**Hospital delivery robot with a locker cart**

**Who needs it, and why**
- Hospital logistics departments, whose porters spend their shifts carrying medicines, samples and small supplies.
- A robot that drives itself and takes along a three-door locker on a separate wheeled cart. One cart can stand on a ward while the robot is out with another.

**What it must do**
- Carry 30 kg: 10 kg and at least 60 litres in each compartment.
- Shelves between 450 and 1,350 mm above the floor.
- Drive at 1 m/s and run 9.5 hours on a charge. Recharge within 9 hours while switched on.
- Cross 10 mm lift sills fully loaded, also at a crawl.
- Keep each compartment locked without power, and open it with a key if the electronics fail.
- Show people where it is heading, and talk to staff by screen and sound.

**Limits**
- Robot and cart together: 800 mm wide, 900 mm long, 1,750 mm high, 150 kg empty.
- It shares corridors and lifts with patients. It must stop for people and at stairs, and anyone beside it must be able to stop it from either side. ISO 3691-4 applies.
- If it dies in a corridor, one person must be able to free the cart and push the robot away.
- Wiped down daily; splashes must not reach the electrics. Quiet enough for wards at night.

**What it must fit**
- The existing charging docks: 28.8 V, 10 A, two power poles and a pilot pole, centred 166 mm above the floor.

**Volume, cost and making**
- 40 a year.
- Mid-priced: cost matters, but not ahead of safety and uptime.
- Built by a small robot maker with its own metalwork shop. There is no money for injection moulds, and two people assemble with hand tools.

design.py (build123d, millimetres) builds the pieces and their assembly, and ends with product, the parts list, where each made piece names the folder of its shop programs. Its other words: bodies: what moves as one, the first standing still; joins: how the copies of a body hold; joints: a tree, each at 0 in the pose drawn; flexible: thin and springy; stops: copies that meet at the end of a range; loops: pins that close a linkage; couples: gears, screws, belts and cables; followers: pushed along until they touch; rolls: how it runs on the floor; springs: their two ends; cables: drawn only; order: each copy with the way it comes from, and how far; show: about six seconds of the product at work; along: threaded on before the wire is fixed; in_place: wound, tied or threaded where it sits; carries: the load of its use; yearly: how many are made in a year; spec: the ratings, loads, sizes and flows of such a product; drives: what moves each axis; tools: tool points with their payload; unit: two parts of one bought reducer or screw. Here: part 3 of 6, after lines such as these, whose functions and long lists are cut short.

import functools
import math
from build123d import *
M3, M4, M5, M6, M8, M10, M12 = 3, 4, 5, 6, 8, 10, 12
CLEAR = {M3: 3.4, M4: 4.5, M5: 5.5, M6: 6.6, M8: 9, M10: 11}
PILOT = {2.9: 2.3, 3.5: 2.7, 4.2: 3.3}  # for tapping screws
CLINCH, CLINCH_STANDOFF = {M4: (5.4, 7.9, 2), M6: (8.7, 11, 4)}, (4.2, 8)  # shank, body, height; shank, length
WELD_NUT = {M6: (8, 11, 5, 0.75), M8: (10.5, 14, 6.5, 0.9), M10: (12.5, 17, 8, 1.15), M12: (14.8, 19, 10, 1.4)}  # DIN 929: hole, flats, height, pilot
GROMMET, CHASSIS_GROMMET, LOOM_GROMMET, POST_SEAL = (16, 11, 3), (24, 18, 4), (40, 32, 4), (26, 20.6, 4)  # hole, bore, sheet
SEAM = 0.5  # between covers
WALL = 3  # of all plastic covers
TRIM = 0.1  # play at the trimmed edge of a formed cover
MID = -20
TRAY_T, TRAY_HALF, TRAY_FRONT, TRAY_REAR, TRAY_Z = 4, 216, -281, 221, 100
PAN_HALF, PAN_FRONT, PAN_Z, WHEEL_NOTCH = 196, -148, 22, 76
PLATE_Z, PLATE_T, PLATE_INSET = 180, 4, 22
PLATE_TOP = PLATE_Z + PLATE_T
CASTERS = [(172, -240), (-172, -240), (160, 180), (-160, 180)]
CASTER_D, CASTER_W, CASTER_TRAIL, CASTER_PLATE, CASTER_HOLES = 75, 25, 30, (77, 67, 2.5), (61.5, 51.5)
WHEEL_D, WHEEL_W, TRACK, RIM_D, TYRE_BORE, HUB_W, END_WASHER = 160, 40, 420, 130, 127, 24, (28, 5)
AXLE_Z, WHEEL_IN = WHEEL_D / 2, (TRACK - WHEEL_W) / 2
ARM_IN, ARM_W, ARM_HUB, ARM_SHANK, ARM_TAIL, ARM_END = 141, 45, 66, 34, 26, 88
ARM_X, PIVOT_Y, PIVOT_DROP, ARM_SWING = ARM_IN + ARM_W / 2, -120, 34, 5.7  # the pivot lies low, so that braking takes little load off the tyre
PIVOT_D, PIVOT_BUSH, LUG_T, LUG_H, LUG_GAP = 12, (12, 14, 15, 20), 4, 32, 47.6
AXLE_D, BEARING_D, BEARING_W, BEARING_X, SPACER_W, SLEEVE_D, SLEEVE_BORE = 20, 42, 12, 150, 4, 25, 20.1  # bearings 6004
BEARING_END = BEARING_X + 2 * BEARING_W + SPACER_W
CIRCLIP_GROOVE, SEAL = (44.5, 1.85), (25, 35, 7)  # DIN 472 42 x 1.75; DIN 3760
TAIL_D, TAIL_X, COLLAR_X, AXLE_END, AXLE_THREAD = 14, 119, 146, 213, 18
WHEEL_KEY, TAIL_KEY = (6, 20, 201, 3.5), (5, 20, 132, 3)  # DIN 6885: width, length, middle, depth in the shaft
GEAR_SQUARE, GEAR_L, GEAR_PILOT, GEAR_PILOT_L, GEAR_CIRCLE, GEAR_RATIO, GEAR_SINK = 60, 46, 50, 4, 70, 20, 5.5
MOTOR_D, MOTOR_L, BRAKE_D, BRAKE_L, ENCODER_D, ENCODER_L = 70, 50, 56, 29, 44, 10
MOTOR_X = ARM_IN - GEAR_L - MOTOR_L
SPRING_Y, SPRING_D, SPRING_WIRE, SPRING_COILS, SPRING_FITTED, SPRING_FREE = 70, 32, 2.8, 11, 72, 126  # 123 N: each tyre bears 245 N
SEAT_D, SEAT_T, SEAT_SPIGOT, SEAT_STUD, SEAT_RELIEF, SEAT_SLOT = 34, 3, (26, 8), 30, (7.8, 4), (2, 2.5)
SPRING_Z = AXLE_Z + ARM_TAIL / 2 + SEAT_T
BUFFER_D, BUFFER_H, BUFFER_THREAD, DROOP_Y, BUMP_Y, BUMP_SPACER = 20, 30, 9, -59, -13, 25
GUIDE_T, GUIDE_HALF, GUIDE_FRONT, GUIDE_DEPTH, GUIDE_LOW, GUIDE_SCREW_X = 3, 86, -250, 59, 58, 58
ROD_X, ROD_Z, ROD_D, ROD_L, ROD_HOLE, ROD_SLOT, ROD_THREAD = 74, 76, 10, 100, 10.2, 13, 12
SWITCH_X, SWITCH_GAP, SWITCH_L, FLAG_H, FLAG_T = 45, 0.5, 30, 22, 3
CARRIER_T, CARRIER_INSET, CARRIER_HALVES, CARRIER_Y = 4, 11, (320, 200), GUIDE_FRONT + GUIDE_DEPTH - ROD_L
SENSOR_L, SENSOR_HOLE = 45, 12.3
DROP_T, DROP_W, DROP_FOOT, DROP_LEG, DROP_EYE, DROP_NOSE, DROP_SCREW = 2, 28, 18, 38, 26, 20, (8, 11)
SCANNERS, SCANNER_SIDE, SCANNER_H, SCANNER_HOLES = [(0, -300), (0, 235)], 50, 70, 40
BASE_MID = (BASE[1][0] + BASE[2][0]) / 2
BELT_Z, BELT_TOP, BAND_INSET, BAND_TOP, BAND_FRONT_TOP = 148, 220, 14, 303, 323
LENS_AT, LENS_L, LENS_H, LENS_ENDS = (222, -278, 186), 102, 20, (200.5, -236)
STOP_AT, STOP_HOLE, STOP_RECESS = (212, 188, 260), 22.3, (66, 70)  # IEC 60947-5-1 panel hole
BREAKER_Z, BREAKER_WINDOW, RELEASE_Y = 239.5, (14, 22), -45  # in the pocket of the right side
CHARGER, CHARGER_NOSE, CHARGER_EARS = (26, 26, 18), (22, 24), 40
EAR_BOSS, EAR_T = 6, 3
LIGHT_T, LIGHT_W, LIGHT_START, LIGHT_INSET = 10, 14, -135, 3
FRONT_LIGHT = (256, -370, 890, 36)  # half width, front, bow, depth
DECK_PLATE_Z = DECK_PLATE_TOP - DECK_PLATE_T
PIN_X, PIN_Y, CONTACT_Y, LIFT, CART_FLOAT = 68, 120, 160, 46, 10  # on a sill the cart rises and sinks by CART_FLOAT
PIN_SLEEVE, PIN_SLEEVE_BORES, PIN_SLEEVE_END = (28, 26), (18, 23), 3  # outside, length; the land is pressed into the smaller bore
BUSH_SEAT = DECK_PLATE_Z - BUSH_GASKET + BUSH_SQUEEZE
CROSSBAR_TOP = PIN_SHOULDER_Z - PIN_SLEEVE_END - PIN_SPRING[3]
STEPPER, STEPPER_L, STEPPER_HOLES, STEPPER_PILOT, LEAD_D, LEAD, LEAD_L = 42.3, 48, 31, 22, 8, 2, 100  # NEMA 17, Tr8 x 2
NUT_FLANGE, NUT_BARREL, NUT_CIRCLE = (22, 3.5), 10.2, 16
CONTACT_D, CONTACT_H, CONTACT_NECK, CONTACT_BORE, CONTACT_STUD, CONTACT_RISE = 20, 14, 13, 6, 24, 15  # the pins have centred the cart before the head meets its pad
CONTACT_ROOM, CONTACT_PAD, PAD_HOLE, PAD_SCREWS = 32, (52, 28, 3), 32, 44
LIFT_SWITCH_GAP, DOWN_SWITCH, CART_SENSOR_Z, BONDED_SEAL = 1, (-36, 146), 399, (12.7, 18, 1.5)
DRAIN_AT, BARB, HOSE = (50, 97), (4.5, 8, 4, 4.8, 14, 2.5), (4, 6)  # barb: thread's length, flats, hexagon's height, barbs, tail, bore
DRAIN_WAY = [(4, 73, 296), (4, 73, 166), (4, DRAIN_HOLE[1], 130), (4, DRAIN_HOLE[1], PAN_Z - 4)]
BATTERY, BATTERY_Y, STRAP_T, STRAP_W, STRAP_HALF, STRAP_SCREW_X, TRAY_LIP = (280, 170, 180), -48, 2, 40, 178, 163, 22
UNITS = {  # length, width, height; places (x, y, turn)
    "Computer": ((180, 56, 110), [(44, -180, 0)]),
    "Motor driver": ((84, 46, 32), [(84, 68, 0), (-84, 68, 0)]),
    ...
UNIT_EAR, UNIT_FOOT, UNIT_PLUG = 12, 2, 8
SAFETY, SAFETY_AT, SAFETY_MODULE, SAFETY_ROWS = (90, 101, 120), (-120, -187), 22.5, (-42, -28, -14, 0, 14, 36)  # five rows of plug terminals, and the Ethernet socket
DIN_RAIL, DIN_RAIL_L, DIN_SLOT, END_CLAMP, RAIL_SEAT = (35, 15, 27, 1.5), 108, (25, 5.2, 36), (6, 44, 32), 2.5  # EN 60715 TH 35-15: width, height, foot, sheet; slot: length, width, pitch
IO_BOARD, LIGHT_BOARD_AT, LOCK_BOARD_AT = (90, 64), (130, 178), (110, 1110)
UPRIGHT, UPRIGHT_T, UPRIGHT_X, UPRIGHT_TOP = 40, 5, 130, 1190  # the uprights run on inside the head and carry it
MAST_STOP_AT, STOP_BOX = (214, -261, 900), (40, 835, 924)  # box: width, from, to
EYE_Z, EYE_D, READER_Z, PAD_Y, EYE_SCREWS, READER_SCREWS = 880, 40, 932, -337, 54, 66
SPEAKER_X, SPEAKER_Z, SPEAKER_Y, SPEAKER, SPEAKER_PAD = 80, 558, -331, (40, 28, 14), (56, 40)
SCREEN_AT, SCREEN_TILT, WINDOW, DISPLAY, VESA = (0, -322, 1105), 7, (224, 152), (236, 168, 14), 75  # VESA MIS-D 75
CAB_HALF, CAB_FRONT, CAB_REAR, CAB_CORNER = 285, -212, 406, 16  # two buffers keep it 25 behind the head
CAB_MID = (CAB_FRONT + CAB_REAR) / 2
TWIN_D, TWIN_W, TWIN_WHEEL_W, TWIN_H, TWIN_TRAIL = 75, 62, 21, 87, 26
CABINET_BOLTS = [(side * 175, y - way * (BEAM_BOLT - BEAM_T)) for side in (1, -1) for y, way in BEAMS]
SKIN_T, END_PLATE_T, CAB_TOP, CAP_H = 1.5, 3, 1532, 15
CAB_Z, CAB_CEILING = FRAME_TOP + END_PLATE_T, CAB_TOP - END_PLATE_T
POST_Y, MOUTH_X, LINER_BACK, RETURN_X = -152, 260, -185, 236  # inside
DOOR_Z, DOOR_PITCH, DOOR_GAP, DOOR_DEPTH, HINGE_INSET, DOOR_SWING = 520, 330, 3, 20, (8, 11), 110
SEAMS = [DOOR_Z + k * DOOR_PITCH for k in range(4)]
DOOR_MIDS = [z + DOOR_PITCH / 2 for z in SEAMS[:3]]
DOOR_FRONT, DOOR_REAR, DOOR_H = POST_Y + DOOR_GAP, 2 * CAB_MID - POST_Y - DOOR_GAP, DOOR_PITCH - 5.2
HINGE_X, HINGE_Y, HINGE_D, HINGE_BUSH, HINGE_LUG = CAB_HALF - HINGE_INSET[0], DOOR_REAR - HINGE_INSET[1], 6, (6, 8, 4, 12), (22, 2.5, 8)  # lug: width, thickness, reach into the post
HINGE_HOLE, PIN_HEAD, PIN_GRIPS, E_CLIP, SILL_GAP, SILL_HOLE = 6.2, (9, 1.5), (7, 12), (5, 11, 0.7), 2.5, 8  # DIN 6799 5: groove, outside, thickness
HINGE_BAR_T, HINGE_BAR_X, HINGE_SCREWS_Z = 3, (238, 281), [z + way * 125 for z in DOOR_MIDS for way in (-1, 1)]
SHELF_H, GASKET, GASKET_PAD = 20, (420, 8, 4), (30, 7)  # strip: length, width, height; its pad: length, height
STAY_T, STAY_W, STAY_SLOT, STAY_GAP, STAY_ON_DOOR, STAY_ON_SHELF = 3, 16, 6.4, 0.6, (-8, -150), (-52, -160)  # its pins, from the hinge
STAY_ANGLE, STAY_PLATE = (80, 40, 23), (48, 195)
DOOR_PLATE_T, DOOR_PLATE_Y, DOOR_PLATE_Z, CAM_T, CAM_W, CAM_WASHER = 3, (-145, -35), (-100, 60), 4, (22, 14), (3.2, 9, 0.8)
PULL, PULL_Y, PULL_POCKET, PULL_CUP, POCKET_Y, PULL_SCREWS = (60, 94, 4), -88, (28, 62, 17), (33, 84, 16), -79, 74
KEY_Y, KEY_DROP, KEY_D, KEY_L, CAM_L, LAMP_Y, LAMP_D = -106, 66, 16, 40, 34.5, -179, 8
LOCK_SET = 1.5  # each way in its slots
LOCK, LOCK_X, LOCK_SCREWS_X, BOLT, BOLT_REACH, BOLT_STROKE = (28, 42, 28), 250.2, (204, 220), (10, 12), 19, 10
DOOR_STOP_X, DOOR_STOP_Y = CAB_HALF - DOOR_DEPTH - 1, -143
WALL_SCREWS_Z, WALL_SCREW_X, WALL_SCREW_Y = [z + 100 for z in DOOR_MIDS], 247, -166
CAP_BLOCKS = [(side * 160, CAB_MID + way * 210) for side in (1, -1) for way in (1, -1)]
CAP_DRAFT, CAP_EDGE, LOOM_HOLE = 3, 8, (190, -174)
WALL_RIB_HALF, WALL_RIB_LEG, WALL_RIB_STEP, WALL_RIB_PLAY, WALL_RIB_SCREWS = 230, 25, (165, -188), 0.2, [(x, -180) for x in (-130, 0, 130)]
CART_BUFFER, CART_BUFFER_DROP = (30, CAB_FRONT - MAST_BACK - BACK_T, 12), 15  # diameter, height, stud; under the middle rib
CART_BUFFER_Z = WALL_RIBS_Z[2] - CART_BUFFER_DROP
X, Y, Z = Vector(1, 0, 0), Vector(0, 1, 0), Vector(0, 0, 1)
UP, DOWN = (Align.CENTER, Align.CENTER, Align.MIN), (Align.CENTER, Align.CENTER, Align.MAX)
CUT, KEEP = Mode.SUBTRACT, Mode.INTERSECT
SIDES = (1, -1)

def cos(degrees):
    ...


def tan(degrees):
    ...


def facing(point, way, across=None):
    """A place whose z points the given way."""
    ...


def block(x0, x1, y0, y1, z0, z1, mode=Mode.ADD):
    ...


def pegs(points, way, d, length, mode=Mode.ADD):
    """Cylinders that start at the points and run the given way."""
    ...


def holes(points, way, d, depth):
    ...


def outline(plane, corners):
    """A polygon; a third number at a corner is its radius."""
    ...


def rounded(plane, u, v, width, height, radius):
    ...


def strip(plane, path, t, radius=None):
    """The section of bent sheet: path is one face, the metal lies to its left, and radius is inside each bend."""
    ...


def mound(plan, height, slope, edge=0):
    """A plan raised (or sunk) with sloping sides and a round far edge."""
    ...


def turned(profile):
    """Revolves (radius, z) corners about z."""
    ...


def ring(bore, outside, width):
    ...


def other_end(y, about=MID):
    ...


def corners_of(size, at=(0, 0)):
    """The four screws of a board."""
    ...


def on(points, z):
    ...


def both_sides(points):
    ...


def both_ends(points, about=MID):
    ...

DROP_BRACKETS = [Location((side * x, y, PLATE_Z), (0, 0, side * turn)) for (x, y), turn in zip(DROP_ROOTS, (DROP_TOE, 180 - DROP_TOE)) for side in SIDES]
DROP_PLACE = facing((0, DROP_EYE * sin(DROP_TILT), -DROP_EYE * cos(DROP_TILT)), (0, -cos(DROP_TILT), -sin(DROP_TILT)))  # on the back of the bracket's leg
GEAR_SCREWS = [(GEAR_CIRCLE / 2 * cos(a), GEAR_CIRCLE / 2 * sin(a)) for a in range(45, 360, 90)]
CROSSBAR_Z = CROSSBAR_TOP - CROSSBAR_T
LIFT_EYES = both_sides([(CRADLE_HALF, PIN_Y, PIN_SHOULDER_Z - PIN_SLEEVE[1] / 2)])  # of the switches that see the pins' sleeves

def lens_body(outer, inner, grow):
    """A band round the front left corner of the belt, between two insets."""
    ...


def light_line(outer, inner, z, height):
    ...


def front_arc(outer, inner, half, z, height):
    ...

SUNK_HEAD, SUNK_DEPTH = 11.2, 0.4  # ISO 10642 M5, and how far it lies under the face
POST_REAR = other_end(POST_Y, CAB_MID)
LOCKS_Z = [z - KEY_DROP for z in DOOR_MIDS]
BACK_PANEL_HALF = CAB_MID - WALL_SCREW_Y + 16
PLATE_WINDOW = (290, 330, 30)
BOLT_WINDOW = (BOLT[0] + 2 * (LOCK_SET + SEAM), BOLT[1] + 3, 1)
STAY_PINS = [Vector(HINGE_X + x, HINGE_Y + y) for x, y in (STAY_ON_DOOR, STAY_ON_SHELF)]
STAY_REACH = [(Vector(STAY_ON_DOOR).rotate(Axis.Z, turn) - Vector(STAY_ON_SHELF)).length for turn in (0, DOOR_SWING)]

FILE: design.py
def end_plate():
    extrude(rounded(Plane.XY, 0, CAB_MID, 2 * CAB_HALF, CAB_REAR - CAB_FRONT, CAB_CORNER), END_PLATE_T)
    extrude(rounded(Plane.XY, 0, CAB_MID, *PLATE_WINDOW), END_PLATE_T, mode=CUT)
    holes(on(both_ends(WALL_RIB_SCREWS, CAB_MID), 0), Z, CLEAR[M4], END_PLATE_T)


def make_cabinet_base():
    with BuildPart() as plate:
        end_plate()
        holes(on(CABINET_BOLTS, 0), Z, CLINCH[M6][0], END_PLATE_T)
        holes([(*LOOM_HOLE, 0)], Z, GROMMET[0], END_PLATE_T)
    return plate.part


def make_cabinet_top():
    with BuildPart() as plate:
        end_plate()
        holes(on(CAP_BLOCKS, 0), Z, 5.5, END_PLATE_T)
    return plate.part


def make_liner():
    with BuildPart() as liner:
        extrude(strip(Plane.XY.offset(CAB_Z), [(MOUTH_X, POST_REAR), (LINER_BACK, POST_REAR), (LINER_BACK, POST_Y), (MOUTH_X, POST_Y)], SKIN_T), CAB_CEILING - CAB_Z)
        for z in LOCKS_Z:
            extrude(rounded(Plane.XZ.offset(-POST_Y), LOCK_X, z, *BOLT_WINDOW), -SKIN_T, mode=CUT)
            for x in LOCK_SCREWS_X:
                extrude(rounded(Plane.XZ.offset(-POST_Y), x, z, CLEAR[M4] + 2 * LOCK_SET, CLEAR[M4], CLEAR[M4] / 2), -SKIN_T, mode=CUT)
        holes([(WALL_SCREW_X, POST_Y, z) for z in WALL_SCREWS_Z], Y, CLEAR[M4], SKIN_T)
        holes([(WALL_SCREW_X, POST_REAR, z) for z in HINGE_SCREWS_Z], -Y, CLEAR[M4], SKIN_T)
        holes([(x, POST_Y, z) for x, z in corners_of(IO_BOARD, LOCK_BOARD_AT)], Y, CLINCH_STANDOFF[0], SKIN_T)
    return liner.part


def make_door_stop():
    """Welded on the liner, about the door's middle. Its lip lies behind the gap at the door's edge, so that no blade or card reaches the bolt."""
    face = POST_Y + SKIN_T
    with BuildPart() as stop:
        extrude(strip(Plane.XY, [(RETURN_X, face), (DOOR_STOP_X, face), (DOOR_STOP_X, DOOR_STOP_Y)], SKIN_T), (DOOR_PITCH - SHELF_H) / 2 - 1, both=True)
        extrude(rounded(Plane.XZ.offset(-face), LOCK_X, -KEY_DROP, *BOLT_WINDOW), -SKIN_T, mode=CUT)
        holes([(WALL_SCREW_X, face, WALL_SCREWS_Z[0] - DOOR_MIDS[0])], Y, 10, SKIN_T)
    return stop.part


def pan(x0, x1, y0, y1, depth):
    """A sheet under z = 0 with all four edges folded down and open corners."""
    ease = 2 * SKIN_T + 0.5
    extrude(strip(Plane.XZ.offset(-y0 - ease), [(x1, -depth), (x1, 0), (x0, 0), (x0, -depth)], SKIN_T), y1 - y0 - 2 * ease, dir=Y)
    extrude(strip(Plane.YZ.offset(x0 + ease), [(y1, -depth), (y1, 0), (y0, 0), (y0, -depth)], SKIN_T), x1 - x0 - 2 * ease, dir=X)


def make_shelf():
    with BuildPart() as shelf:
        pan(LINER_BACK + SKIN_T, MOUTH_X, POST_Y + SKIN_T, POST_REAR - SKIN_T, SHELF_H)
    return shelf.part


def make_ceiling():
    """A shelf with a driver's way to the cap's screws."""
    with BuildPart() as ceiling:
        add(make_shelf())
        holes(on(CAP_BLOCKS, 0), -Z, 10, SKIN_T)
    return ceiling.part


def make_sill():
    """With room for the tip of a hinge pin at each end, it serves as the header too; from the end plate."""
    half, high = CAB_MID - POST_Y - 0.2, SEAMS[0] - SILL_GAP - CAB_Z
    with BuildPart() as sill:
        extrude(strip(Plane.XZ, [(CAB_HALF, 0), (CAB_HALF, high), (MOUTH_X, high)], SKIN_T), half, both=True)
        holes([(HINGE_X, way * (HINGE_Y - CAB_MID), high) for way in SIDES], -Z, SILL_HOLE, SKIN_T)
    return sill.part


def make_hinge_lug():
    """Welded into a notch of the hinge bar, it reaches out through the door post; a short pin holds the doors over and under it."""
    width, thick, reach = HINGE_LUG
    post, outer, nose = POST_REAR - HINGE_Y, HINGE_INSET[0] - SKIN_T - SEAM, HINGE_INSET[0] - SEAM
    with BuildPart() as lug:
        extrude(outline(Plane.XY, [(-10, -9, 5), (nose, -9, 5), (nose, post), (outer, post + SKIN_T), (outer, post + reach, 2), (outer - width, post + reach, 2), (outer - width, post), (-10, post - 6)]), thick)
        holes([(0, 0, 0)], Z, HINGE_HOLE, thick)
    return lug.part


def make_hinge_bar():
    """Lies inside the rear post. It carries the four lugs, and its screws clamp wall and liner to it."""
    face, inner = POST_REAR + SKIN_T, CAB_HALF - SKIN_T - SEAM - HINGE_LUG[0] - TRIM
    with BuildPart() as bar:
        block(*HINGE_BAR_X, face, face + HINGE_BAR_T, CAB_Z + 1, CAB_CEILING - 1)
        for z in SEAMS:
            block(inner, CAB_HALF, face, face + HINGE_BAR_T, z - HINGE_LUG[1] / 2 - TRIM, z + HINGE_LUG[1] / 2 + TRIM, CUT)
        holes([(WALL_SCREW_X, face, z) for z in HINGE_SCREWS_Z], Y, M4, HINGE_BAR_T)
    return bar.part


def make_door_stay():
    """From its pin on the door. The end of its slot stops the door, 73 from the hinge, before the door meets its post."""
    near, far = STAY_REACH[0] - 2, STAY_REACH[1] - (STAY_SLOT - HINGE_D) / 2
    with BuildPart() as stay:
        extrude(rounded(Plane.XY, far / 2 + 2, 0, far + STAY_W + 4, STAY_W, STAY_W / 2), STAY_T)
        holes([(0, 0, 0)], Z, HINGE_HOLE, STAY_T)
        extrude(rounded(Plane.XY, (near + far) / 2, 0, far - near + STAY_SLOT, STAY_SLOT, STAY_SLOT / 2), STAY_T, mode=CUT)
    return stay.part


def make_stay_angle():
    """Bonded behind the door's skin; from the stay's pin."""
    length, leg, reach = STAY_ANGLE
    skin = CAB_HALF - SKIN_T - STAY_PINS[0].X
    with BuildPart() as angle:
        extrude(strip(Plane.XZ, [(skin, -leg), (skin, 0), (skin - reach, 0)], STAY_T), length / 2, both=True)
        holes([(0, 0, 0)], -Z, HINGE_HOLE, STAY_T)
    return angle.part


def make_stay_plate():
    """Welded under the rear corner of a shelf; from the stay's pin."""
    (width, length), front, rear = STAY_PLATE, MOUTH_X - STAY_PINS[1].X, POST_REAR - SKIN_T - STAY_PINS[1].Y
    with BuildPart() as plate:
        extrude(outline(Plane.XY, [(front, rear), (front - width, rear), (front - width, rear - length, 12), (front, rear - length)]), STAY_T)
        holes([(0, 0, 0)], Z, HINGE_HOLE, STAY_T)
    return plate.part


def make_back_panel():
    x = SKIN_T - CAB_HALF
    with BuildPart() as panel:
        path = [(x + 18, CAB_MID + BACK_PANEL_HALF), (x, CAB_MID + BACK_PANEL_HALF), (x, CAB_MID - BACK_PANEL_HALF), (x + 18, CAB_MID - BACK_PANEL_HALF)]
        extrude(strip(Plane.XY.offset(CAB_Z), path, SKIN_T), CAB_CEILING - CAB_Z)
        holes([(x, y, z) for z in WALL_SCREWS_Z for y in (WALL_SCREW_Y, other_end(WALL_SCREW_Y, CAB_MID))], X, CLINCH[M4][0], SKIN_T)
    return panel.part


def outer_wall():
    """Wraps two corners and turns in as the door post."""
    corner = CAB_CORNER - SKIN_T
    path = [(-CAB_HALF, POST_Y), (-CAB_HALF, CAB_FRONT, corner), (CAB_HALF, CAB_FRONT, corner), (CAB_HALF, POST_Y), (RETURN_X, POST_Y)]
    with BuildPart() as wall:
        extrude(strip(Plane.XY.offset(CAB_Z), path, SKIN_T), CAB_CEILING - CAB_Z - SEAM)
        holes([(-CAB_HALF, WALL_SCREW_Y, z) for z in WALL_SCREWS_Z], X, CLEAR[M4], SKIN_T)
    return wall.part


def make_front_wall():
    with BuildPart() as wall:
        add(outer_wall())
        for z in LOCKS_Z:
            block(RETURN_X, LOCK_X + LOCK[0] / 2 + LOCK_SET + SEAM, POST_Y - SKIN_T, POST_Y, z - LOCK[2] / 2 - 2, z + LOCK[2] / 2 + 2, CUT)
        holes([(WALL_SCREW_X, POST_Y, z) for z in WALL_SCREWS_Z], -Y, CLINCH[M4][0], SKIN_T)
        holes([(CAB_HALF, LAMP_Y, z) for z in DOOR_MIDS], -X, LAMP_D + 0.2, SKIN_T)
        holes(both_sides([(UPRIGHT_X, CAB_FRONT, CART_BUFFER_Z)]), Y, CLEAR[M6], SKIN_T)
    return wall.part


def make_rear_wall():
    with BuildPart() as wall:
        mirror(outer_wall(), about=Plane.XZ.offset(-CAB_MID))
        for z in SEAMS:  # slots for the hinge lugs
            block(RETURN_X, CAB_HALF, POST_REAR, POST_REAR + 2 * SKIN_T + SEAM, z - HINGE_LUG[1] / 2 - TRIM, z + HINGE_LUG[1] / 2 + TRIM, CUT)
        holes([(WALL_SCREW_X, POST_REAR, z) for z in HINGE_SCREWS_Z], Y, CLEAR[M4], SKIN_T)
    return wall.part


def make_wall_rib():
    """Its leg is bonded inside an end wall, and its web bears on the liner. The lowest and the highest are screwed to the end plates; the middle one takes the buffers."""
    skin, (x, y) = CAB_FRONT + SKIN_T, WALL_RIB_STEP
    with BuildPart() as part:
        extrude(strip(Plane.YZ, [(POST_Y - WALL_RIB_PLAY, 0), (skin, 0), (skin, -WALL_RIB_LEG)], SKIN_T), WALL_RIB_HALF, both=True)
        for side in SIDES:  # room for locks and cables
            extrude(outline(Plane.XY, [(side * x, y, 6), (side * CAB_HALF, y), (side * CAB_HALF, POST_Y), (side * x, POST_Y)]), SKIN_T, dir=-Z, mode=CUT)
        holes(on(WALL_RIB_SCREWS, 0), -Z, CLINCH[M4][0], SKIN_T)
        holes(both_sides([(UPRIGHT_X, skin, -CART_BUFFER_DROP)]), Y, CLEAR[M6], SKIN_T)
    return part.part


def cap_body(inset=0, hem=0):
    side = inset / cos(CAP_DRAFT) - hem * tan(CAP_DRAFT)
    return mound(rounded(Plane.XY.offset(-hem), 0, 0, 2 * (CAB_HALF - side), CAB_REAR - CAB_FRONT - 2 * side, CAB_CORNER - side), CAP_H - inset + hem, CAP_DRAFT, CAP_EDGE - inset)


def make_top_cap():
    with BuildPart() as cap:
        add(cap_body())
        add(cap_body(WALL), mode=CUT)
        block(-400, 400, -400, 400, 0, 2 * TRIM, CUT)
    return cap.part


def make_cap_block():
    with BuildPart() as part:
        add(ring(PILOT[4.2], 25, CAP_H - WALL))
    return part.part


DOOR_MID_Y, DOOR_BACK = (DOOR_FRONT + DOOR_REAR) / 2, SKIN_T + DOOR_PLATE_T


def door_openings():
    """For the pull, and a double D that keeps the key lock from turning."""
    with BuildSketch() as openings:
        with Locations((KEY_Y - DOOR_MID_Y, -KEY_DROP)):
            Circle(KEY_D / 2 + 0.15)
            Rectangle(KEY_D - 2.7, 2 * KEY_D, mode=KEEP)
        with Locations((POCKET_Y - DOOR_MID_Y, 0)):
            RectangleRounded(PULL_CUP[0] + 0.6, PULL_CUP[1] + 0.6, 3)
    return openings.sketch


def make_door():
    """Its face lies at z = 0; x runs toward the hinge, y up."""
    half = (DOOR_REAR - DOOR_FRONT) / 2
    with BuildPart() as door:
        pan(-half, half, -DOOR_H / 2, DOOR_H / 2, DOOR_DEPTH)
        holes([(half - HINGE_INSET[1], -DOOR_H / 2, -HINGE_INSET[0])], Y, HINGE_BUSH[1], DOOR_H)
        extrude(door_openings(), -SKIN_T, mode=CUT)
    return door.part


def make_door_plate():
    """Bonded behind the door's skin, it carries a hand's pull across to the lock."""
    (front, rear), (low, high) = DOOR_PLATE_Y, DOOR_PLATE_Z
    with BuildPart() as plate:
        extrude(rounded(Plane.XY.offset(-SKIN_T), (front + rear) / 2 - DOOR_MID_Y, (low + high) / 2, rear - front, high - low, 6), -DOOR_PLATE_T)
        extrude(door_openings(), -DOOR_BACK, mode=CUT)
    return plate.part


def make_key_cam():
    """The tongue that the lock's bolt holds; a key turns it out of the way."""
    root, tip = CAM_W[0] / 2, CAM_W[1] / 2
    with BuildPart() as cam:
        extrude(outline(Plane.XY.offset(-KEY_L), [(root, -root, 8), (root, root, 8), (-root, root, 8), (-CAM_L, tip, 2), (-CAM_L, -tip, 2), (-root, -root, 8)]), -CAM_T)
        block(-3.1, 3.1, -3.1, 3.1, -KEY_L - CAM_T, -KEY_L, CUT)
    return cam.part


def make_door_pull():
    with BuildPart() as pull:
        extrude(rounded(Plane.XY, PULL_Y - POCKET_Y, 0, *PULL[:2], 6), PULL[2])
        chamfer(pull.edges().group_by(Axis.Z)[-1], 1.5)
        extrude(rounded(Plane.XY, 0, 0, *PULL_CUP[:2], 3), -PULL_CUP[2])
        extrude(rounded(Plane.XY.offset(PULL[2]), 0, 0, *PULL_POCKET[:2], 2), -PULL_POCKET[2], mode=CUT)
        block(-PULL_POCKET[0] / 2, 9 - PULL_POCKET[0] / 2, -PULL_POCKET[1] / 2, PULL_POCKET[1] / 2, 0, PULL[2])  # the lip that fingers hook behind
        holes([(0, way * PULL_SCREWS / 2, -PULL_CUP[2]) for way in SIDES], Z, PILOT[2.9], 11)
    return pull.part

def make_pull_clamp():
    half, back = PULL_CUP[0] / 2 + 2 + SKIN_T, -PULL_CUP[2] - SKIN_T
    with BuildPart() as clamp:
        extrude(strip(Plane.XZ, [(-half, -DOOR_BACK), (-half, back), (half, back), (half, -DOOR_BACK)], SKIN_T), PULL_CUP[1] / 2 + 2, both=True)
        holes([(0, way * PULL_SCREWS / 2, back) for way in SIDES], Z, 3.2, SKIN_T)
    return clamp.part


def make_door_gasket():
    """Foam over and under each door. The strip screens the gap; the door's folded edge sinks 2 into the pad alone, which nudges the unlocked door open. The upright edges have none."""
    length, width, height = GASKET
    with BuildPart() as gasket:
        with BuildSketch(Plane.XZ) as profile:
            Rectangle(length, height, align=(Align.CENTER, Align.MIN))
            Rectangle(*GASKET_PAD, align=(Align.CENTER, Align.MIN))
            fillet(profile.vertices(), 1)
        extrude(amount=width / 2, both=True)
    return gasket.part


# ---------------------------------------------------------------- bought parts

CAP_HEADS = {M3: (5.5, 2.5), M4: (7, 3), M5: (8.5, 4), M6: (10, 5), M8: (13, 6)}  # ISO 4762: head, key
BUTTON_HEADS = {M4: (7.6, 2.2, 2.5), M6: (10.5, 3.3, 4), M8: (14, 4.4, 5)}  # ISO 7380: head, height, key
PAN_HEADS = {2.9: (5.5, 2.4), 3.5: (6.6, 2.9), 4.2: (8, 3.3)}


def hexagon(z, flats, height, mode=Mode.ADD, turn=0):
    with BuildSketch(Plane.XY.offset(z)) as section:
        RegularPolygon(flats / 2, 6, major_radius=False, rotation=turn)
    extrude(section.sketch, height, mode=mode)


def shank(d, length):
    return [(d / 2, 0), (d / 2, 0.12 * d - length), (0.38 * d, -length), (0, -length)]


@functools.cache
def cap_screw(d, length):
    head, key = CAP_HEADS[d]
    with BuildPart() as screw:
        turned([(0, d), (head / 2 - 0.08 * d, d), (head / 2, 0.92 * d), (head / 2, 0), *shank(d, length)])
        hexagon(d, key, -0.55 * d, CUT)
    return screw.part


@functools.cache
def button_screw(d, length):
    head, height, key = BUTTON_HEADS[d]
    with BuildPart() as screw:
        turned([(0, height), (0.62 * key, height), (0.45 * head, 0.45 * height), (head / 2, 0.15 * height), (head / 2, 0), *shank(d, length)])
        hexagon(height, key, -0.6 * height, CUT)
    return screw.part


@functools.cache
def tapping_screw(d, length):
    head, height = PAN_HEADS[d]
    with BuildPart() as screw:
        turned([(0, height), (0.34 * head, height), (head / 2, 0.58 * height), (head / 2, 0), (d / 2, 0), (d / 2, 0.8 * d - length), (0.1 * d, -length), (0, -length)])
        with Locations((0, 0, height)), PolarLocations(0, 2, angular_range=180):
            Box(0.55 * head, 0.13 * head, height, mode=CUT)
    return screw.part


@functools.cache
def sunk_screw(d, length):
    """ISO 10642, from the top of its head."""
    with BuildPart() as screw:
        turned([(0, 0), (SUNK_HEAD / 2, 0), (d / 2, (d - SUNK_HEAD) / 2), *shank(d, length)[1:]])
        hexagon(0, 0.6 * d, -0.4 * d, CUT)
    return screw.part


def nut(d, flats, height):
    with BuildPart() as part:
        hexagon(0, flats, height)
        holes([(0, 0, 0)], Z, d, height)
    return part.part


def weld_nut(d):
    """DIN 929; its pilot lies in the sheet's hole."""
    hole, flats, height, pilot = WELD_NUT[d]
    with BuildPart() as part:
        hexagon(0, flats, height - pilot)
        pegs([(0, 0, 0)], -Z, hole - 0.2, pilot)
        holes([(0, 0, -pilot)], Z, d, height)
    return part.part


def clinch_nut(d, shank_d, body, height):
    with BuildPart() as part:
        turned([(d / 2, -0.9), (shank_d / 2, -0.9), (shank_d / 2, 0), (body / 2, 0), (body / 2, height), (d / 2, height)])
    return part.part


def standoff(d, flats, length, stud):
    with BuildPart() as part:
        hexagon(0, flats, length, turn=30)
        pegs([(0, 0, 0)], -Z, d, stud)
        holes([(0, 0, length)], -Z, d, 2 * d)
    return part.part


def flanged_bush(bore, outside, length, flange):
    """The flange lies above z = 0."""
    r = bore / 2 + 0.03
    with BuildPart() as bush:
        turned([(r, 1 - length), (outside / 2, 1 - length), (outside / 2, 0), (flange / 2, 0), (flange / 2, 1), (r, 1)])
    return bush.part


def shaft_circlip(groove, gap, lug_width, hole):
    """DIN 471, 1 thick; it thins toward its lugs."""
    inner, across, back, lug = groove / 2, (gap + lug_width) / 2, 1.8, 3.3
    with BuildPart() as clip:
        with BuildSketch():
            with Locations((0, 0.2 * back)):
                Circle(inner + 0.8 * back)
            with Locations(*both_sides([(across, -0.6 * inner)])):
                Rectangle(lug_width, inner + lug, align=(Align.CENTER, Align.MAX))
            Circle(inner + lug, mode=KEEP)
            Circle(inner, mode=CUT)
            Rectangle(gap, inner + 2 * lug, align=(Align.CENTER, Align.MAX), mode=CUT)
            with Locations(*both_sides([(across, -math.sqrt((inner + lug - hole) ** 2 - across**2))])):
                Circle(hole / 2, mode=CUT)
        extrude(amount=1)
    return clip.part


def make_bearing_circlip():
    """DIN 472."""
    outer, back, lug, hole, gap = CIRCLIP_GROOVE[0] / 2, 4.1, 5.9, 2.5, 7.1
    reach, across = outer - lug + hole, gap / 2 + hole
    turn = math.degrees(math.asin(across / reach))
    with BuildPart() as clip:
        with BuildSketch():
            Circle(outer + back)
            with Locations((0, -0.2 * back)):
                Circle(outer - 0.8 * back, mode=CUT)
            with Locations(*[Rot(0, 0, side * turn) * Pos(-side * gap / 4, -outer) for side in SIDES]):
                Rectangle(2 * hole + gap / 2, 2 * lug)
            Circle(outer, mode=KEEP)
            Rectangle(gap, 2 * outer, align=(Align.CENTER, Align.MAX), mode=CUT)
            with Locations(*both_sides([(across, -reach * cos(turn))])):
                Circle(hole / 2, mode=CUT)
        extrude(amount=1.75)
    return clip.part


def key(width, length):
    with BuildPart() as part:
        extrude(rounded(Plane.XY, 0, 0, length, width, width / 2), width)
        chamfer(part.edges().filter_by(Plane.XY), 0.3)
    return part.part


def make_bearing_inner_ring():
    return ring(AXLE_D, 27, BEARING_W)


def make_bearing_outer_ring():
    with BuildPart() as outer:
        turned([(13.5, 0.3), (17.5, 0.3), (17.5, 0), (BEARING_D / 2, 0), (BEARING_D / 2, BEARING_W), (17.5, BEARING_W), (17.5, BEARING_W - 0.3), (13.5, BEARING_W - 0.3)])
    return outer.part


def make_shaft_seal():
    bore, outside, width = SEAL
    with BuildPart() as seal:
        turned([(outside / 2, 0), (outside / 2, width), (bore / 2 + 1, width), (bore / 2, 2.5), (bore / 2, 1.5), (bore / 2 + 1.8, 1.5), (bore / 2 + 2.2, width - 1.5), (outside / 2 - 1.3, width - 1.5), (outside / 2 - 1.3, 0)])
    return seal.part


def make_tyre():
    with BuildPart() as tyre:
        turned([(TYRE_BORE / 2, 0), (WHEEL_D / 2, 0, 5), (WHEEL_D / 2, WHEEL_W, 5), (TYRE_BORE / 2, WHEEL_W)])
    return tyre.part


def make_gearhead():
    """Along z like the axle: 60 flange, 50 pilot, four M5 on a 70 circle."""
    with BuildPart() as case:
        extrude(rounded(Plane.XY.offset(ARM_IN), 0, 0, GEAR_SQUARE, GEAR_SQUARE, 5), -14)
        pegs([(0, 0, ARM_IN - GEAR_L)], Z, GEAR_SQUARE, GEAR_L)
        pegs([(0, 0, ARM_IN)], Z, GEAR_PILOT - 0.04, GEAR_PILOT_L)
        holes([(0, 0, ARM_IN - GEAR_L)], Z, SLEEVE_D + 0.2, GEAR_L + GEAR_PILOT_L)
        holes([(0, 0, ARM_IN - GEAR_L + 4)], Z, 48.4, 18)
        holes(on(GEAR_SCREWS, ARM_IN), -Z, M5, 13)
    return case.part


def make_gearhead_output():
    """Planet carrier with its hollow, keyed shaft."""
    start = ARM_IN - GEAR_L + 4.2
    with BuildPart() as carrier:
        pegs([(0, 0, start)], Z, 48, 17.6)
        pegs([(0, 0, start)], Z, SLEEVE_D, COLLAR_X - 0.5 - start)
        holes([(0, 0, COLLAR_X)], -Z, TAIL_D + 0.04, COLLAR_X - TAIL_X + 1)
        block(-TAIL_KEY[0] / 2, TAIL_KEY[0] / 2, 0, TAIL_D / 2 + 2.3, TAIL_X, COLLAR_X, CUT)
        holes([(0, 0, start)], Z, 8.2, 14)
    return carrier.part


def make_motor():
    with BuildPart() as motor:
        pegs([(0, 0, MOTOR_X)], Z, MOTOR_D, MOTOR_L)
        chamfer(motor.edges().filter_by(GeomType.CIRCLE), 2)
        block(MOTOR_D / 2 - 2, MOTOR_D / 2 + 10, -11, 11, MOTOR_X + 4, MOTOR_X + 22)  # socket for phases and Hall sensors
        holes([(0, 0, MOTOR_X + 8)], Z, 43, MOTOR_L - 16)
        holes([(0, 0, MOTOR_X)], Z, 8.1, MOTOR_L)
    return motor.part


def make_motor_rotor():
    """Magnets, brake disc and sun gear on one shaft."""
    start = MOTOR_X - BRAKE_L - ENCODER_L + 3
    with BuildPart() as rotor:
        pegs([(0, 0, start)], Z, 8, ARM_IN - GEAR_L + 17 - start)
        pegs([(0, 0, MOTOR_X + 8.5)], Z, 42, MOTOR_L - 17)
        pegs([(0, 0, MOTOR_X - 5.2)], Z, 40, 5)
    return rotor.part


def make_motor_brake():
    with BuildPart() as brake:
        pegs([(0, 0, MOTOR_X)], -Z, BRAKE_D, BRAKE_L)
        holes([(0, 0, MOTOR_X)], -Z, 41, 5.4)
        holes([(0, 0, MOTOR_X)], -Z, 12, BRAKE_L)
        block(BRAKE_D / 2 - 2, BRAKE_D / 2 + 6, -5, 5, MOTOR_X - 20, MOTOR_X - 10)
    return brake.part


def make_motor_encoder():
    top = MOTOR_X - BRAKE_L
    with BuildPart() as encoder:
        pegs([(0, 0, top)], -Z, ENCODER_D, ENCODER_L)
        holes([(0, 0, top)], -Z, 8.2, ENCODER_L - 2.5)
        block(ENCODER_D / 2 - 2, ENCODER_D / 2 + 8, -7, 7, top - ENCODER_L + 1, top - 2)
    return encoder.part


def make_rubber_stop():
    with BuildPart() as stop:
        Cylinder(BUFFER_D / 2, BUFFER_H, align=UP)
        holes([(0, 0, 0)], Z, M6, BUFFER_THREAD)
    return stop.part


def make_cart_buffer():
    """Bears on the mast's back over an upright: it ends the docking, and on a sill it takes the cart's pitch. Over 10 mm at 0.15 to 0.5 m/s the head stays 8 clear."""
    d, height, thread = CART_BUFFER
    with BuildPart() as buffer:
        turned([(0, -thread), (M6 / 2, -thread), (M6 / 2, 0), (d / 2, 0), (d / 2, height, 3), (0, height)])
    return buffer.part


def make_drain_barb():
    """Its thread points to -z."""
    thread, flats, height, barb, length, bore = BARB
    pitch = 0.8 * length / 3
    barbs = [corner for z in (height + length - k * pitch for k in (3, 2, 1)) for corner in ((HOSE[0] / 2, z), (barb / 2, z))]
    with BuildPart() as fitting:
        turned([(0, -thread), (M5 / 2, -thread), (M5 / 2, height), (HOSE[0] / 2, height), *barbs, (HOSE[0] / 2, height + length), (0, height + length)])
        hexagon(0, flats, height)
        holes([(0, 0, -thread)], Z, bore, thread + height + length)
    return fitting.part


def drain_hose(side):
    """From its barb down through the loom's hole and the pan."""
    start = (side * DRAIN_AT[0], DRAIN_AT[1], DECK_PLATE_Z - BARB[2])
    with BuildPart() as hose:
        with BuildLine():
            path = FilletPolyline(start, Vector(start) - Z * 40, *[(side * x, y, z) for x, y, z in DRAIN_WAY], radius=5 * HOSE[1])
        with BuildSketch(Plane(start)):
            Circle(HOSE[1] / 2)
            Circle(HOSE[0] / 2, mode=CUT)
        sweep(path=path)
    return hose.part


def grommet(hole, bore, sheet):
    """Its groove takes the sheet from z = 0 up."""
    with BuildPart() as part:
        turned([(bore / 2, -2), (hole / 2 - 0.5, -2), (hole / 2 + 0.9, 0), (hole / 2, 0), (hole / 2, sheet), (hole / 2 + 1.5, sheet), (hole / 2 + 1.5, sheet + 2, 0.8), (bore / 2, sheet + 2)])
    return part.part


def make_post_seal():
    """Only its thin lip touches the post."""
    _, bore, sheet = POST_SEAL
    with BuildPart() as seal:
        add(grommet(*POST_SEAL))
        turned([(bore / 2, sheet + 1), (CONTACT_D / 2 - 0.4, sheet + 1.6), (CONTACT_D / 2 - 0.4, sheet + 2), (bore / 2, sheet + 2)])
    return seal.part


def grooved_pin(grip):
    """Its head lies above z = 0, and the groove takes an E-clip."""
    r, (head, high), groove, end = HINGE_D / 2, PIN_HEAD, E_CLIP[0] / 2, -grip - 3
    with BuildPart() as pin:
        turned([(0, high), (head / 2, high), (head / 2, 0), (r, 0), (r, -grip), (groove, -grip), (groove, -grip - 0.75), (r, -grip - 0.75), (r, end + 1), (r - 0.8, end), (0, end)])
    return pin.part


def make_e_clip():
    """DIN 6799; it is open toward +y."""
    groove, outside, thick = E_CLIP
    with BuildPart() as clip:
        with BuildSketch():
            Circle(outside / 2)
            Circle(groove / 2, mode=CUT)
            with PolarLocations(0.62 * groove, 2, start_angle=215, angular_range=220):
                Circle(0.24 * groove, mode=CUT)
            Polygon((-0.41 * groove, 0), (0.41 * groove, 0), (0.41 * groove, 0.45 * groove), (0.6 * groove, outside), (-0.6 * groove, outside), (-0.41 * groove, 0.45 * groove), align=None, mode=CUT)
        extrude(amount=thick)
    return clip.part


def make_caster_plate():
    with BuildPart() as plate:
        extrude(rounded(Plane.XY, 0, 0, *CASTER_PLATE[:2], 6), -CASTER_PLATE[2])
        turned([(0, -2), (19, -2), (23, -7), (5, -7), (5, -14.4), (8, -14.4), (6, -17), (0, -17)])  # upper race and king pin
        with GridLocations(*CASTER_HOLES, 2, 2):
            Cylinder(4.1, CASTER_PLATE[2], align=DOWN, mode=CUT)
    return plate.part


def make_caster_fork():
    """The wheel trails toward +y."""
    axle = CASTER_D / 2 - TRAY_Z
    with BuildPart() as fork:
        extrude(outline(Plane.YZ, [(-22, -11), (24, -11), (CASTER_TRAIL + 12, axle - 10, 9), (CASTER_TRAIL - 9, axle - 10, 6), (-22, -20)]), 18.5, both=True)
        block(-16, 16, -60, 60, -TRAY_Z, -14.2, CUT)
        pegs([(0, 0, -7.2)], -Z, 50, 6)
        holes([(0, 0, 0)], -Z, 10.2, 20)
        pegs([(-18.5, CASTER_TRAIL, axle)], X, 8, 37)
    return fork.part


def make_caster_wheel():
    with BuildPart() as wheel:
        half, r = CASTER_W / 2, CASTER_D / 2
        side = [(4.05, 15.8), (9, 15.8), (9, 5), (r - 9, 5), (r - 9, half), (r, half, 4)]
        turned(side + [(u, -v, *rest) for u, v, *rest in side[::-1]])
    return wheel.part


def make_twin_caster_stem():
    with BuildPart() as stem:
        pegs([(0, 0, 0)], Z, M10, 15)
        hexagon(0, 16, -3)
        pegs([(0, 0, 0)], -Z, 10, 36)
    return stem.part


def make_twin_caster_body():
    """The wheels trail toward +y."""
    axle, web = TWIN_D / 2 - TWIN_H, TWIN_W - 2 * TWIN_WHEEL_W - 0.4
    with BuildPart() as body:
        pegs([(-web / 2, TWIN_TRAIL, axle)], X, TWIN_D - 6, web)
        pegs([(0, 0, -3.2)], -Z, web, 42)
        holes([(-web / 2, TWIN_TRAIL, axle)], X, 6.2, web)
        holes([(0, 0, 0)], -Z, 10.2, 36.2)
    return body.part


def make_brake_caster_body():
    """Its pedal, between the wheels, locks them and the swivel while the cart is parked"""
    axle, rim, half = TWIN_D / 2 - TWIN_H, TWIN_TRAIL + TWIN_D / 2, TWIN_W / 2 - TWIN_WHEEL_W - 2
    with BuildPart() as body:
        add(make_twin_caster_body())
        extrude(outline(Plane.YZ, [(TWIN_TRAIL, axle + 16), (rim + 4.5, axle + 16, 1), (rim + 4.5, axle + 20, 1), (TWIN_TRAIL, axle + 30)]), half, both=True)
    return body.part


def make_twin_caster_wheels():
    """Both, on their axle."""
    inner, outer, r = TWIN_W / 2 - TWIN_WHEEL_W, TWIN_W / 2, TWIN_D / 2
    with BuildPart() as wheel:
        side = [(3, inner), (r, inner, 2), (r, outer - 1, 4), (r - 8, outer - 1), (r - 8, outer), (0, outer)]
        turned(side + [(u, -v, *rest) for u, v, *rest in side[::-1]])
    return wheel.part


def make_guide_rod():
    """Tapped at both ends."""
    with BuildPart() as rod:
        Cylinder(ROD_D / 2 - 0.01, ROD_L, align=UP)
        chamfer(rod.edges().filter_by(GeomType.CIRCLE), 0.5)
        for z, way in ((0, Z), (ROD_L, -Z)):
            holes([(0, 0, z)], way, M6, ROD_THREAD)
    return rod.part


def barrel_sensor(length=SENSOR_L):
    """M12 x 1 barrel; it looks along +z from its face."""
    with BuildPart() as sensor:
        pegs([(0, 0, 0)], -Z, M12, length - 4)
        pegs([(0, 0, 0)], -Z, 9, length)
    return sensor.part


def make_scanner():
    """Hangs head down from z = 0."""
    with BuildPart() as scanner:
        extrude(rounded(Plane.XY, 0, 0, SCANNER_SIDE, SCANNER_SIDE, 6), -34)
        turned([(0, -34), (23, -34), (21, 7 - SCANNER_H), (0, 7 - SCANNER_H)])
        holes(both_sides([(SCANNER_HOLES / 2, 0, 0)]), -Z, M4, 8)
    return scanner.part


def make_scanner_cap():
    with BuildPart() as cap:
        turned([(0, 7 - SCANNER_H), (21.5, 7 - SCANNER_H), (21.5, -SCANNER_H, 3), (0, -SCANNER_H)])
    return cap.part


def eared(size, nose, ears):
    """A unit whose nose shows through a cover, with two ears behind it; it looks along +z."""
    with BuildPart() as unit:
        extrude(rounded(Plane.XY, 0, 0, *size[:2], 3), -size[2])
        extrude(rounded(Plane.XY, 0, 0, *nose, min(nose) / 2 - 1), WALL)
        extrude(rounded(Plane.XY.offset(-EAR_BOSS), 0, 0, ears + 9, 9, 4.5), -EAR_T)
        holes(both_sides([(ears / 2, 0, -EAR_BOSS)]), -Z, 3.2, EAR_T)
        block(-5, 5, -3, 3, -size[2], 5 - size[2], CUT)  # socket
    return unit.part


def make_charging_contact():
    with BuildPart() as contact:
        add(eared(CHARGER, CHARGER_NOSE, CHARGER_EARS))
        for way in SIDES:  # the pilot pole lies between the two that carry the current
            block(-CHARGER_NOSE[0] / 2, CHARGER_NOSE[0] / 2, way * 2, way * 3.5, 2, WALL, CUT)
    return contact.part


def make_eye_camera():
    with BuildPart() as camera:
        extrude(rounded(Plane.XY, 0, 0, EYE_SCREWS + 10, EYE_D + 4, 4), -EAR_T)
        turned([(0, -16), (14, -16), (14, 0), (EYE_D / 2, 0), (EYE_D / 2, 14), (EYE_D / 2 - 3, 14), (EYE_D / 2 - 6, 10), (6, 12), (0, 12.5)])
        holes(both_sides([(EYE_SCREWS / 2, 0, 0)]), -Z, 3.2, EAR_T)
    return camera.part


def make_card_reader():
    with BuildPart() as reader:
        extrude(rounded(Plane.XY, 0, 0, READER_SCREWS + 10, 44, 4), -EAR_T)
        extrude(rounded(Plane.XY, 0, 0, READER_SCREWS - 12, 36, 3), -9)
        holes(both_sides([(READER_SCREWS / 2, 0, 0)]), -Z, 3.2, EAR_T)
    return reader.part


def make_speaker():
    width, height, depth = SPEAKER
    with BuildPart() as speaker:
        extrude(rounded(Plane.XY, 0, 0, width, height, 10), -3)
        loft([rounded(Plane.XY.offset(-3), 0, 0, width - 4, height - 4, 10), rounded(Plane.XY.offset(4 - depth), 0, 0, 24, 22, 9)])
        pegs([(0, 0, -depth)], Z, 20, 5)
    return speaker.part


def make_display():
    with BuildPart() as display:
        extrude(rounded(Plane.XY, 0, 0, *DISPLAY[:2], 4), -DISPLAY[2])
        holes([(i * VESA / 2, j * VESA / 2, -DISPLAY[2]) for i in SIDES for j in SIDES], Z, M4, 8)
        block(-12, 12, -6, 6, -DISPLAY[2] - 7, -DISPLAY[2])  # socket
    return display.part


def make_battery():
    length, width, height = BATTERY
    with BuildPart() as battery:
        extrude(rounded(Plane.XY, 0, 0, length, width, 8), height)
        fillet(battery.edges().filter_by(Plane.XY), 4)
        block(-124, -84, -74, -48, height, height + 16)  # keyed plug
    return battery.part


def unit(name, fins=0, plugs=12):
    """A cased unit on a foot with two ears, its plugs on top."""
    (length, width, height), _ = UNITS[name]
    with BuildPart() as case:
        extrude(rounded(Plane.XY, 0, 0, length + 2 * UNIT_EAR, width, 3), UNIT_FOOT)
        extrude(rounded(Plane.XY, 0, 0, length, width, 2), height)
        block(4 - length / 2, length / 2 - 4, -plugs / 2, plugs / 2, height, height + UNIT_PLUG)
        holes(both_sides([((length + UNIT_EAR) / 2, 0, 0)]), Z, CLEAR[M4], UNIT_FOOT)
        for k in range(fins):
            x = (k - (fins - 1) / 2) * (length - 12) / fins
            block(x - 2, x + 2, -width / 2, 6 - width / 2, UNIT_FOOT, height, CUT)
    return case.part


def make_din_rail():
    width, height, foot, t = DIN_RAIL
    half = [(-width / 2, height - t, 0.5), (-foot / 2, height - t, 0.5), (-foot / 2, 0, 0.5)]
    with BuildPart() as rail:
        extrude(strip(Plane.YZ, half + [(-y, z, r) for y, z, r in half[::-1]], t), DIN_RAIL_L / 2, both=True)
        for k in (-1, 0, 1):
            extrude(rounded(Plane.XY, k * DIN_SLOT[2], 0, *DIN_SLOT[:2], DIN_SLOT[1] / 2), t, mode=CUT)
    return rail.part


def rail_foot(length):
    """Cuts the seat for the rail's two flanges, and leaves a hook under each; z = 0 is the top of the rail."""
    half, t = DIN_RAIL[0] / 2, DIN_RAIL[3]
    block(-length / 2, length / 2, -half, half, -t, 0, CUT)
    block(-length / 2, length / 2, 0.8 - half, half - 0.8, -DIN_RAIL[1], 0, CUT)


def make_safety_controller():
    """Base unit, input module and encoder module side by side, with their plugs on the face."""
    length, width, height = SAFETY
    with BuildPart() as case:
        extrude(rounded(Plane.XY.offset(-RAIL_SEAT), 0, 0, length, width, 2), height)
        rail_foot(length)
        with Locations((0, SAFETY_ROWS[2], height - RAIL_SEAT)), GridLocations(SAFETY_MODULE, SAFETY_ROWS[1] - SAFETY_ROWS[0], 4, 5):
            Box(SAFETY_MODULE - 2, 9, UNIT_PLUG, align=UP)
        with Locations((1.5 * SAFETY_MODULE, SAFETY_ROWS[5], height - RAIL_SEAT)):
            Box(16, 14, UNIT_PLUG, align=UP)
    return case.part


def make_end_clamp():
    with BuildPart() as clamp:
        extrude(rounded(Plane.XY.offset(-RAIL_SEAT), 0, 0, *END_CLAMP[:2], 1), END_CLAMP[2])
        rail_foot(END_CLAMP[0])
    return clamp.part


def make_main_breaker():
    """With a pocket for its handle."""
    face, z = UNITS["Main breaker"][0][1] / 2, BREAKER_Z - PLATE_TOP
    with BuildPart() as breaker:
        add(unit("Main breaker"))
        block(-5.2, 5.2, face - 10.1, face, z - 8, z + 8, CUT)
        holes([(-9, face - 4, z)], X, 3.1, 18)
    return breaker.part


def make_breaker_handle():
    """About its pivot; it points along +z."""
    with BuildPart() as handle:
        pegs([(-5, 0, 0)], X, 11, 10)
        pegs([(-8.8, 0, 0)], X, 3, 17.6)
        extrude(rounded(Plane.XY, 0, 0, 10, 5, 1.5), 20)
    return handle.part


def make_lift_motor():
    with BuildPart() as motor:
        Box(STEPPER, STEPPER, STEPPER_L, align=DOWN)
        chamfer(motor.edges().filter_by(Axis.Z), 4.5)
        pegs([(0, 0, 0)], Z, STEPPER_PILOT, 2)
        holes([(0, 0, 2)], -Z, LEAD_D + 0.2, 30)
        with GridLocations(STEPPER_HOLES, STEPPER_HOLES, 2, 2):
            Cylinder(M3 / 2, 6, align=DOWN, mode=CUT)
    return motor.part


def make_lift_screw():
    with BuildPart() as screw:
        pegs([(0, 0, -27.8)], Z, LEAD_D, LEAD_L + 27.8)
    return screw.part


def make_lift_nut():
    with BuildPart() as part:
        turned([(LEAD_D / 2 + 0.05, -10), (NUT_BARREL / 2, -10), (NUT_BARREL / 2, 0), (NUT_FLANGE[0] / 2, 0), (NUT_FLANGE[0] / 2, NUT_FLANGE[1]), (LEAD_D / 2 + 0.05, NUT_FLANGE[1])])
        with PolarLocations(NUT_CIRCLE / 2, 4):
            Cylinder(1.75, NUT_FLANGE[1], align=UP, mode=CUT)
    return part.part


def make_contact_head():
    with BuildPart() as head:
        Cylinder(CONTACT_D / 2, CONTACT_H, align=UP)
        chamfer(head.edges().group_by(Axis.Z)[-1], 1)
        pegs([(0, 0, 0)], -Z, M12, CONTACT_STUD)
    return head.part


def make_contact_pad():
    """Its rings face down."""
    with BuildPart() as pad:
        extrude(rounded(Plane.XY, 0, 0, *CONTACT_PAD[:2], 4), CONTACT_PAD[2])
        pegs([(0, 0, 0)], Z, 12, 10)  # socket
        holes(both_sides([(PAD_SCREWS / 2, 0, 0)]), Z, CLEAR[M3], CONTACT_PAD[2])
    return pad.part


def make_stop_body():
    with BuildPart() as body:
        turned([(0, -13), (11, -13), (11, 0), (14.75, 0), (14.75, 11, 1.2), (9.15, 11), (9.15, 5), (0, 5)])
    return body.part


def make_stop_head():
    with BuildPart() as head:
        turned([(0, 10.2), (9, 10.2), (9, 20), (15, 20, 1.5), (15, 39, 9.5), (0, 39)])
    return head.part


def make_release_body():
    with BuildPart() as body:
        turned([(0, -13), (11, -13), (11, 0), (15, 0), (15, 9, 1.2), (9.65, 9), (9.65, 2), (0, 2)])
        block(-8, 8, -1.6, 1.6, -13, -10, CUT)  # keys the contact block
    return body.part


def make_release_plug():
    """Its key comes out only in the middle position, in which the robot runs."""
    with BuildPart() as plug:
        turned([(0, 2.1), (9.5, 2.1), (9.5, 11, 1), (0, 11)])
        block(-1, 1, -4.5, 4.5, 4, 11, CUT)
    return plug.part


def make_stop_nut():
    with BuildPart() as part:
        turned([(11, -2), (14.5, -2), (14.5, -8), (11, -8)])
        with PolarLocations(14.5, 12):
            Cylinder(1.45, 8, align=DOWN, mode=CUT)
    return part.part


def make_stop_contacts():
    with BuildPart() as contacts:
        extrude(rounded(Plane.XY.offset(-13), 0, 0, 29.5, 29.5, 2), -6)
        block(-15, 15, -19, 19, -47, -19)  # three blocks side by side
    return contacts.part


def make_release_contacts():
    with BuildPart() as contacts:
        add(make_stop_contacts())
        block(-7.95, 7.95, -1.55, 1.55, -13, -10.1)
    return contacts.part


def panel_part(d, head, rise, depth):
    with BuildPart() as part:
        turned([(0, -depth), (d / 2, -depth), (d / 2, 0), (head / 2, 0), (head / 2, rise, 0.6 * rise), (0, rise)])
    return part.part


def make_corner_strip():
    return lens_body(WALL + 2, WALL + 4, -5)


def make_deck_strip():
    return light_line(LIGHT_INSET + LIGHT_W, LIGHT_INSET + LIGHT_W + 2, BAND_TOP + 1, LIGHT_T - 2)


def make_front_strip():
    return front_arc(FRONT_LIGHT[3], FRONT_LIGHT[3] + 2, FRONT_LIGHT[0] - 36, BAND_FRONT_TOP + 1, LIGHT_T - 2)


def make_lock():
    """From the face that seats on the liner; the bolt comes out along +y."""
    width, length, height = LOCK
    with BuildPart() as lock:
        block(-width / 2, width / 2, -length, 0, -height / 2, height / 2)
        block(LOCK_SCREWS_X[0] - 8 - LOCK_X, 0, -5, 0, -height / 2, height / 2)
        block(-BOLT[0] / 2 - 0.1, BOLT[0] / 2 + 0.1, -20 - BOLT_STROKE - 0.1, 0, -BOLT[1] / 2 - 0.1, BOLT[1] / 2 + 0.1, CUT)
        holes([(x - LOCK_X, 0, 0) for x in LOCK_SCREWS_X], -Y, M4, 5)
    return lock.part


def make_lock_bolt():
    """Bevelled, so that the door slams shut."""
    half, tip = BOLT[0] / 2, BOLT_REACH
    with BuildPart() as bolt:
        extrude(outline(Plane.XY, [(-half, -20), (half, -20), (half, tip + 1 - BOLT[0]), (1 - half, tip), (-half, tip)]), BOLT[1] / 2, both=True)
    return bolt.part


def make_key_barrel():
    with BuildPart() as barrel:
        pegs([(0, 0, 0)], -Z, KEY_D, KEY_L - 2.2)
        block(1.5 - KEY_D / 2, KEY_D / 2 - 1.5, -KEY_D, KEY_D, -KEY_L, 0, KEEP)
        turned([(0, 0), (9.5, 0), (9.5, 1), (8, 2), (0, 2)])
        holes([(0, 0, 2)], -Z, 10.1, KEY_L + 2)
        holes([(0, 0, 2)], -Z, 13.1, 1.5)
    return barrel.part


def make_key_plug():
    with BuildPart() as plug:
        turned([(0, 2), (6.5, 2), (6.5, 0.6), (5, 0.6), (5, -KEY_L), (0, -KEY_L)])
        block(-3, 3, -3, 3, -KEY_L - 2, -KEY_L)
        block(-0.8, 0.8, -3.5, 3.5, -10, 2, CUT)
        holes([(0, 0, -KEY_L - 2)], Z, M3, 7)
    return plug.part


# ---------------------------------------------------------------- places

HERE, HALF_TURN = Location(), Rot(0, 0, 180)
ENDS = [HERE, Pos(0, 2 * MID) * HALF_TURN]  # front and rear, or left and right
CART_SIDES = [HERE, Pos(0, 2 * CAB_MID) * HALF_TURN]
DRIVES = [facing((0, 0, AXLE_Z), side * X) for side in SIDES]
DOORS = [facing((CAB_HALF, DOOR_MID_Y, z), X) for z in DOOR_MIDS]


def at(points, way=Z):
    return [facing(point, way) for point in points]


def within(frames, *places):
    return [frame * place for frame in frames for place in places]


def behind(frames, spacing, depth):
    """The two screws that hold a unit from behind."""
    return within(frames, *at(both_sides([(spacing / 2, 0, -depth)]), -Z))


def astride(frames, wall):
    """A nut on each side of a wall."""
    return within(frames, HERE, facing((0, 0, -wall), -Z))


def unit_places(name):
    return [Location((x, y, PLATE_TOP), (0, 0, turn)) for x, y, turn in UNITS[name][1]]


PIVOTS = at([(side * ARM_X, PIVOT_Y, AXLE_Z - PIVOT_DROP) for side in SIDES])
PIVOT_AXES = [drive * Pos(PIVOT_Y, -side * PIVOT_DROP) for drive, side in zip(DRIVES, SIDES)]
PIVOT_PINS = within(PIVOT_AXES, Pos(0, 0, ARM_X + LUG_GAP / 2 + LUG_T))
PIVOT_BUSHES = within(PIVOT_AXES, Pos(0, 0, ARM_IN + ARM_W), facing((0, 0, ARM_IN), -Z))
BEARINGS = within(DRIVES, Pos(0, 0, BEARING_X), Pos(0, 0, BEARING_END - BEARING_W))
WHEELS = within(DRIVES, Pos(0, 0, WHEEL_IN) * Rot(0, 0, 90))
SPRINGS = at(both_sides([(ARM_X, SPRING_Y, SPRING_Z)]))
SPRING_SEATS = within(SPRINGS, Pos(0, 0, -SEAT_T)) + within(SPRINGS, facing((0, 0, SPRING_FITTED + SEAT_T), -Z))
RUBBER_STOPS = at(both_sides([(ARM_X, DROOP_Y, PAN_Z + TRAY_T)])) + at(both_sides([(ARM_X, BUMP_Y, PLATE_Z - BUMP_SPACER)]), -Z)
BASE_CASTERS = at(on(CASTERS, TRAY_Z))
GUIDE_RODS = within(ENDS, *at(both_sides([(ROD_X, CARRIER_Y, ROD_Z)]), Y))
BUMPER_SPRINGS = within(ENDS, *at(both_sides([(ROD_X, GUIDE_FRONT, ROD_Z)]), -Y))
BUMPER_SWITCHES = within(ENDS, *at(both_sides([(SWITCH_X, GUIDE_FRONT + GUIDE_DEPTH - SWITCH_GAP, ROD_Z)]), Y))
DROP_SENSORS = within(DROP_BRACKETS, DROP_PLACE * Pos(0, 0, DROP_NOSE))
PINS = at(both_sides([(PIN_X, PIN_Y, CROSSBAR_TOP)]))
PIN_BUSHES = at(both_sides([(PIN_X, PIN_Y, BUSH_SEAT)]))
LIFT_SWITCHES = [*[facing((side * (PIN_X + PIN_SLEEVE[0] / 2 + LIFT_SWITCH_GAP), y, z), -side * X) for side, (_, y, z) in zip(SIDES, LIFT_EYES)],
                 Pos(*DOWN_SWITCH, CROSSBAR_Z - LIFT - LIFT_SWITCH_GAP)]  # left pin up, right pin up, crossbar down
CART_SENSOR, CONTACT_POST = Pos(-PIN_X, CONTACT_Y, CART_SENSOR_Z), Pos(PIN_X, CONTACT_Y, CROSSBAR_TOP)
LENSES = within([HERE, Pos(0, 2 * BASE_MID) * HALF_TURN], HERE, Pos(0, 0, 2 * LENS_AT[2]) * Rot(0, 180, 0))
STOP_BUTTONS = [facing((side * STOP_AT[0], *STOP_AT[1:]), side * X) for side in SIDES]
MAST_STOPS = [facing((side * MAST_STOP_AT[0], *MAST_STOP_AT[1:]), side * X) for side in SIDES]
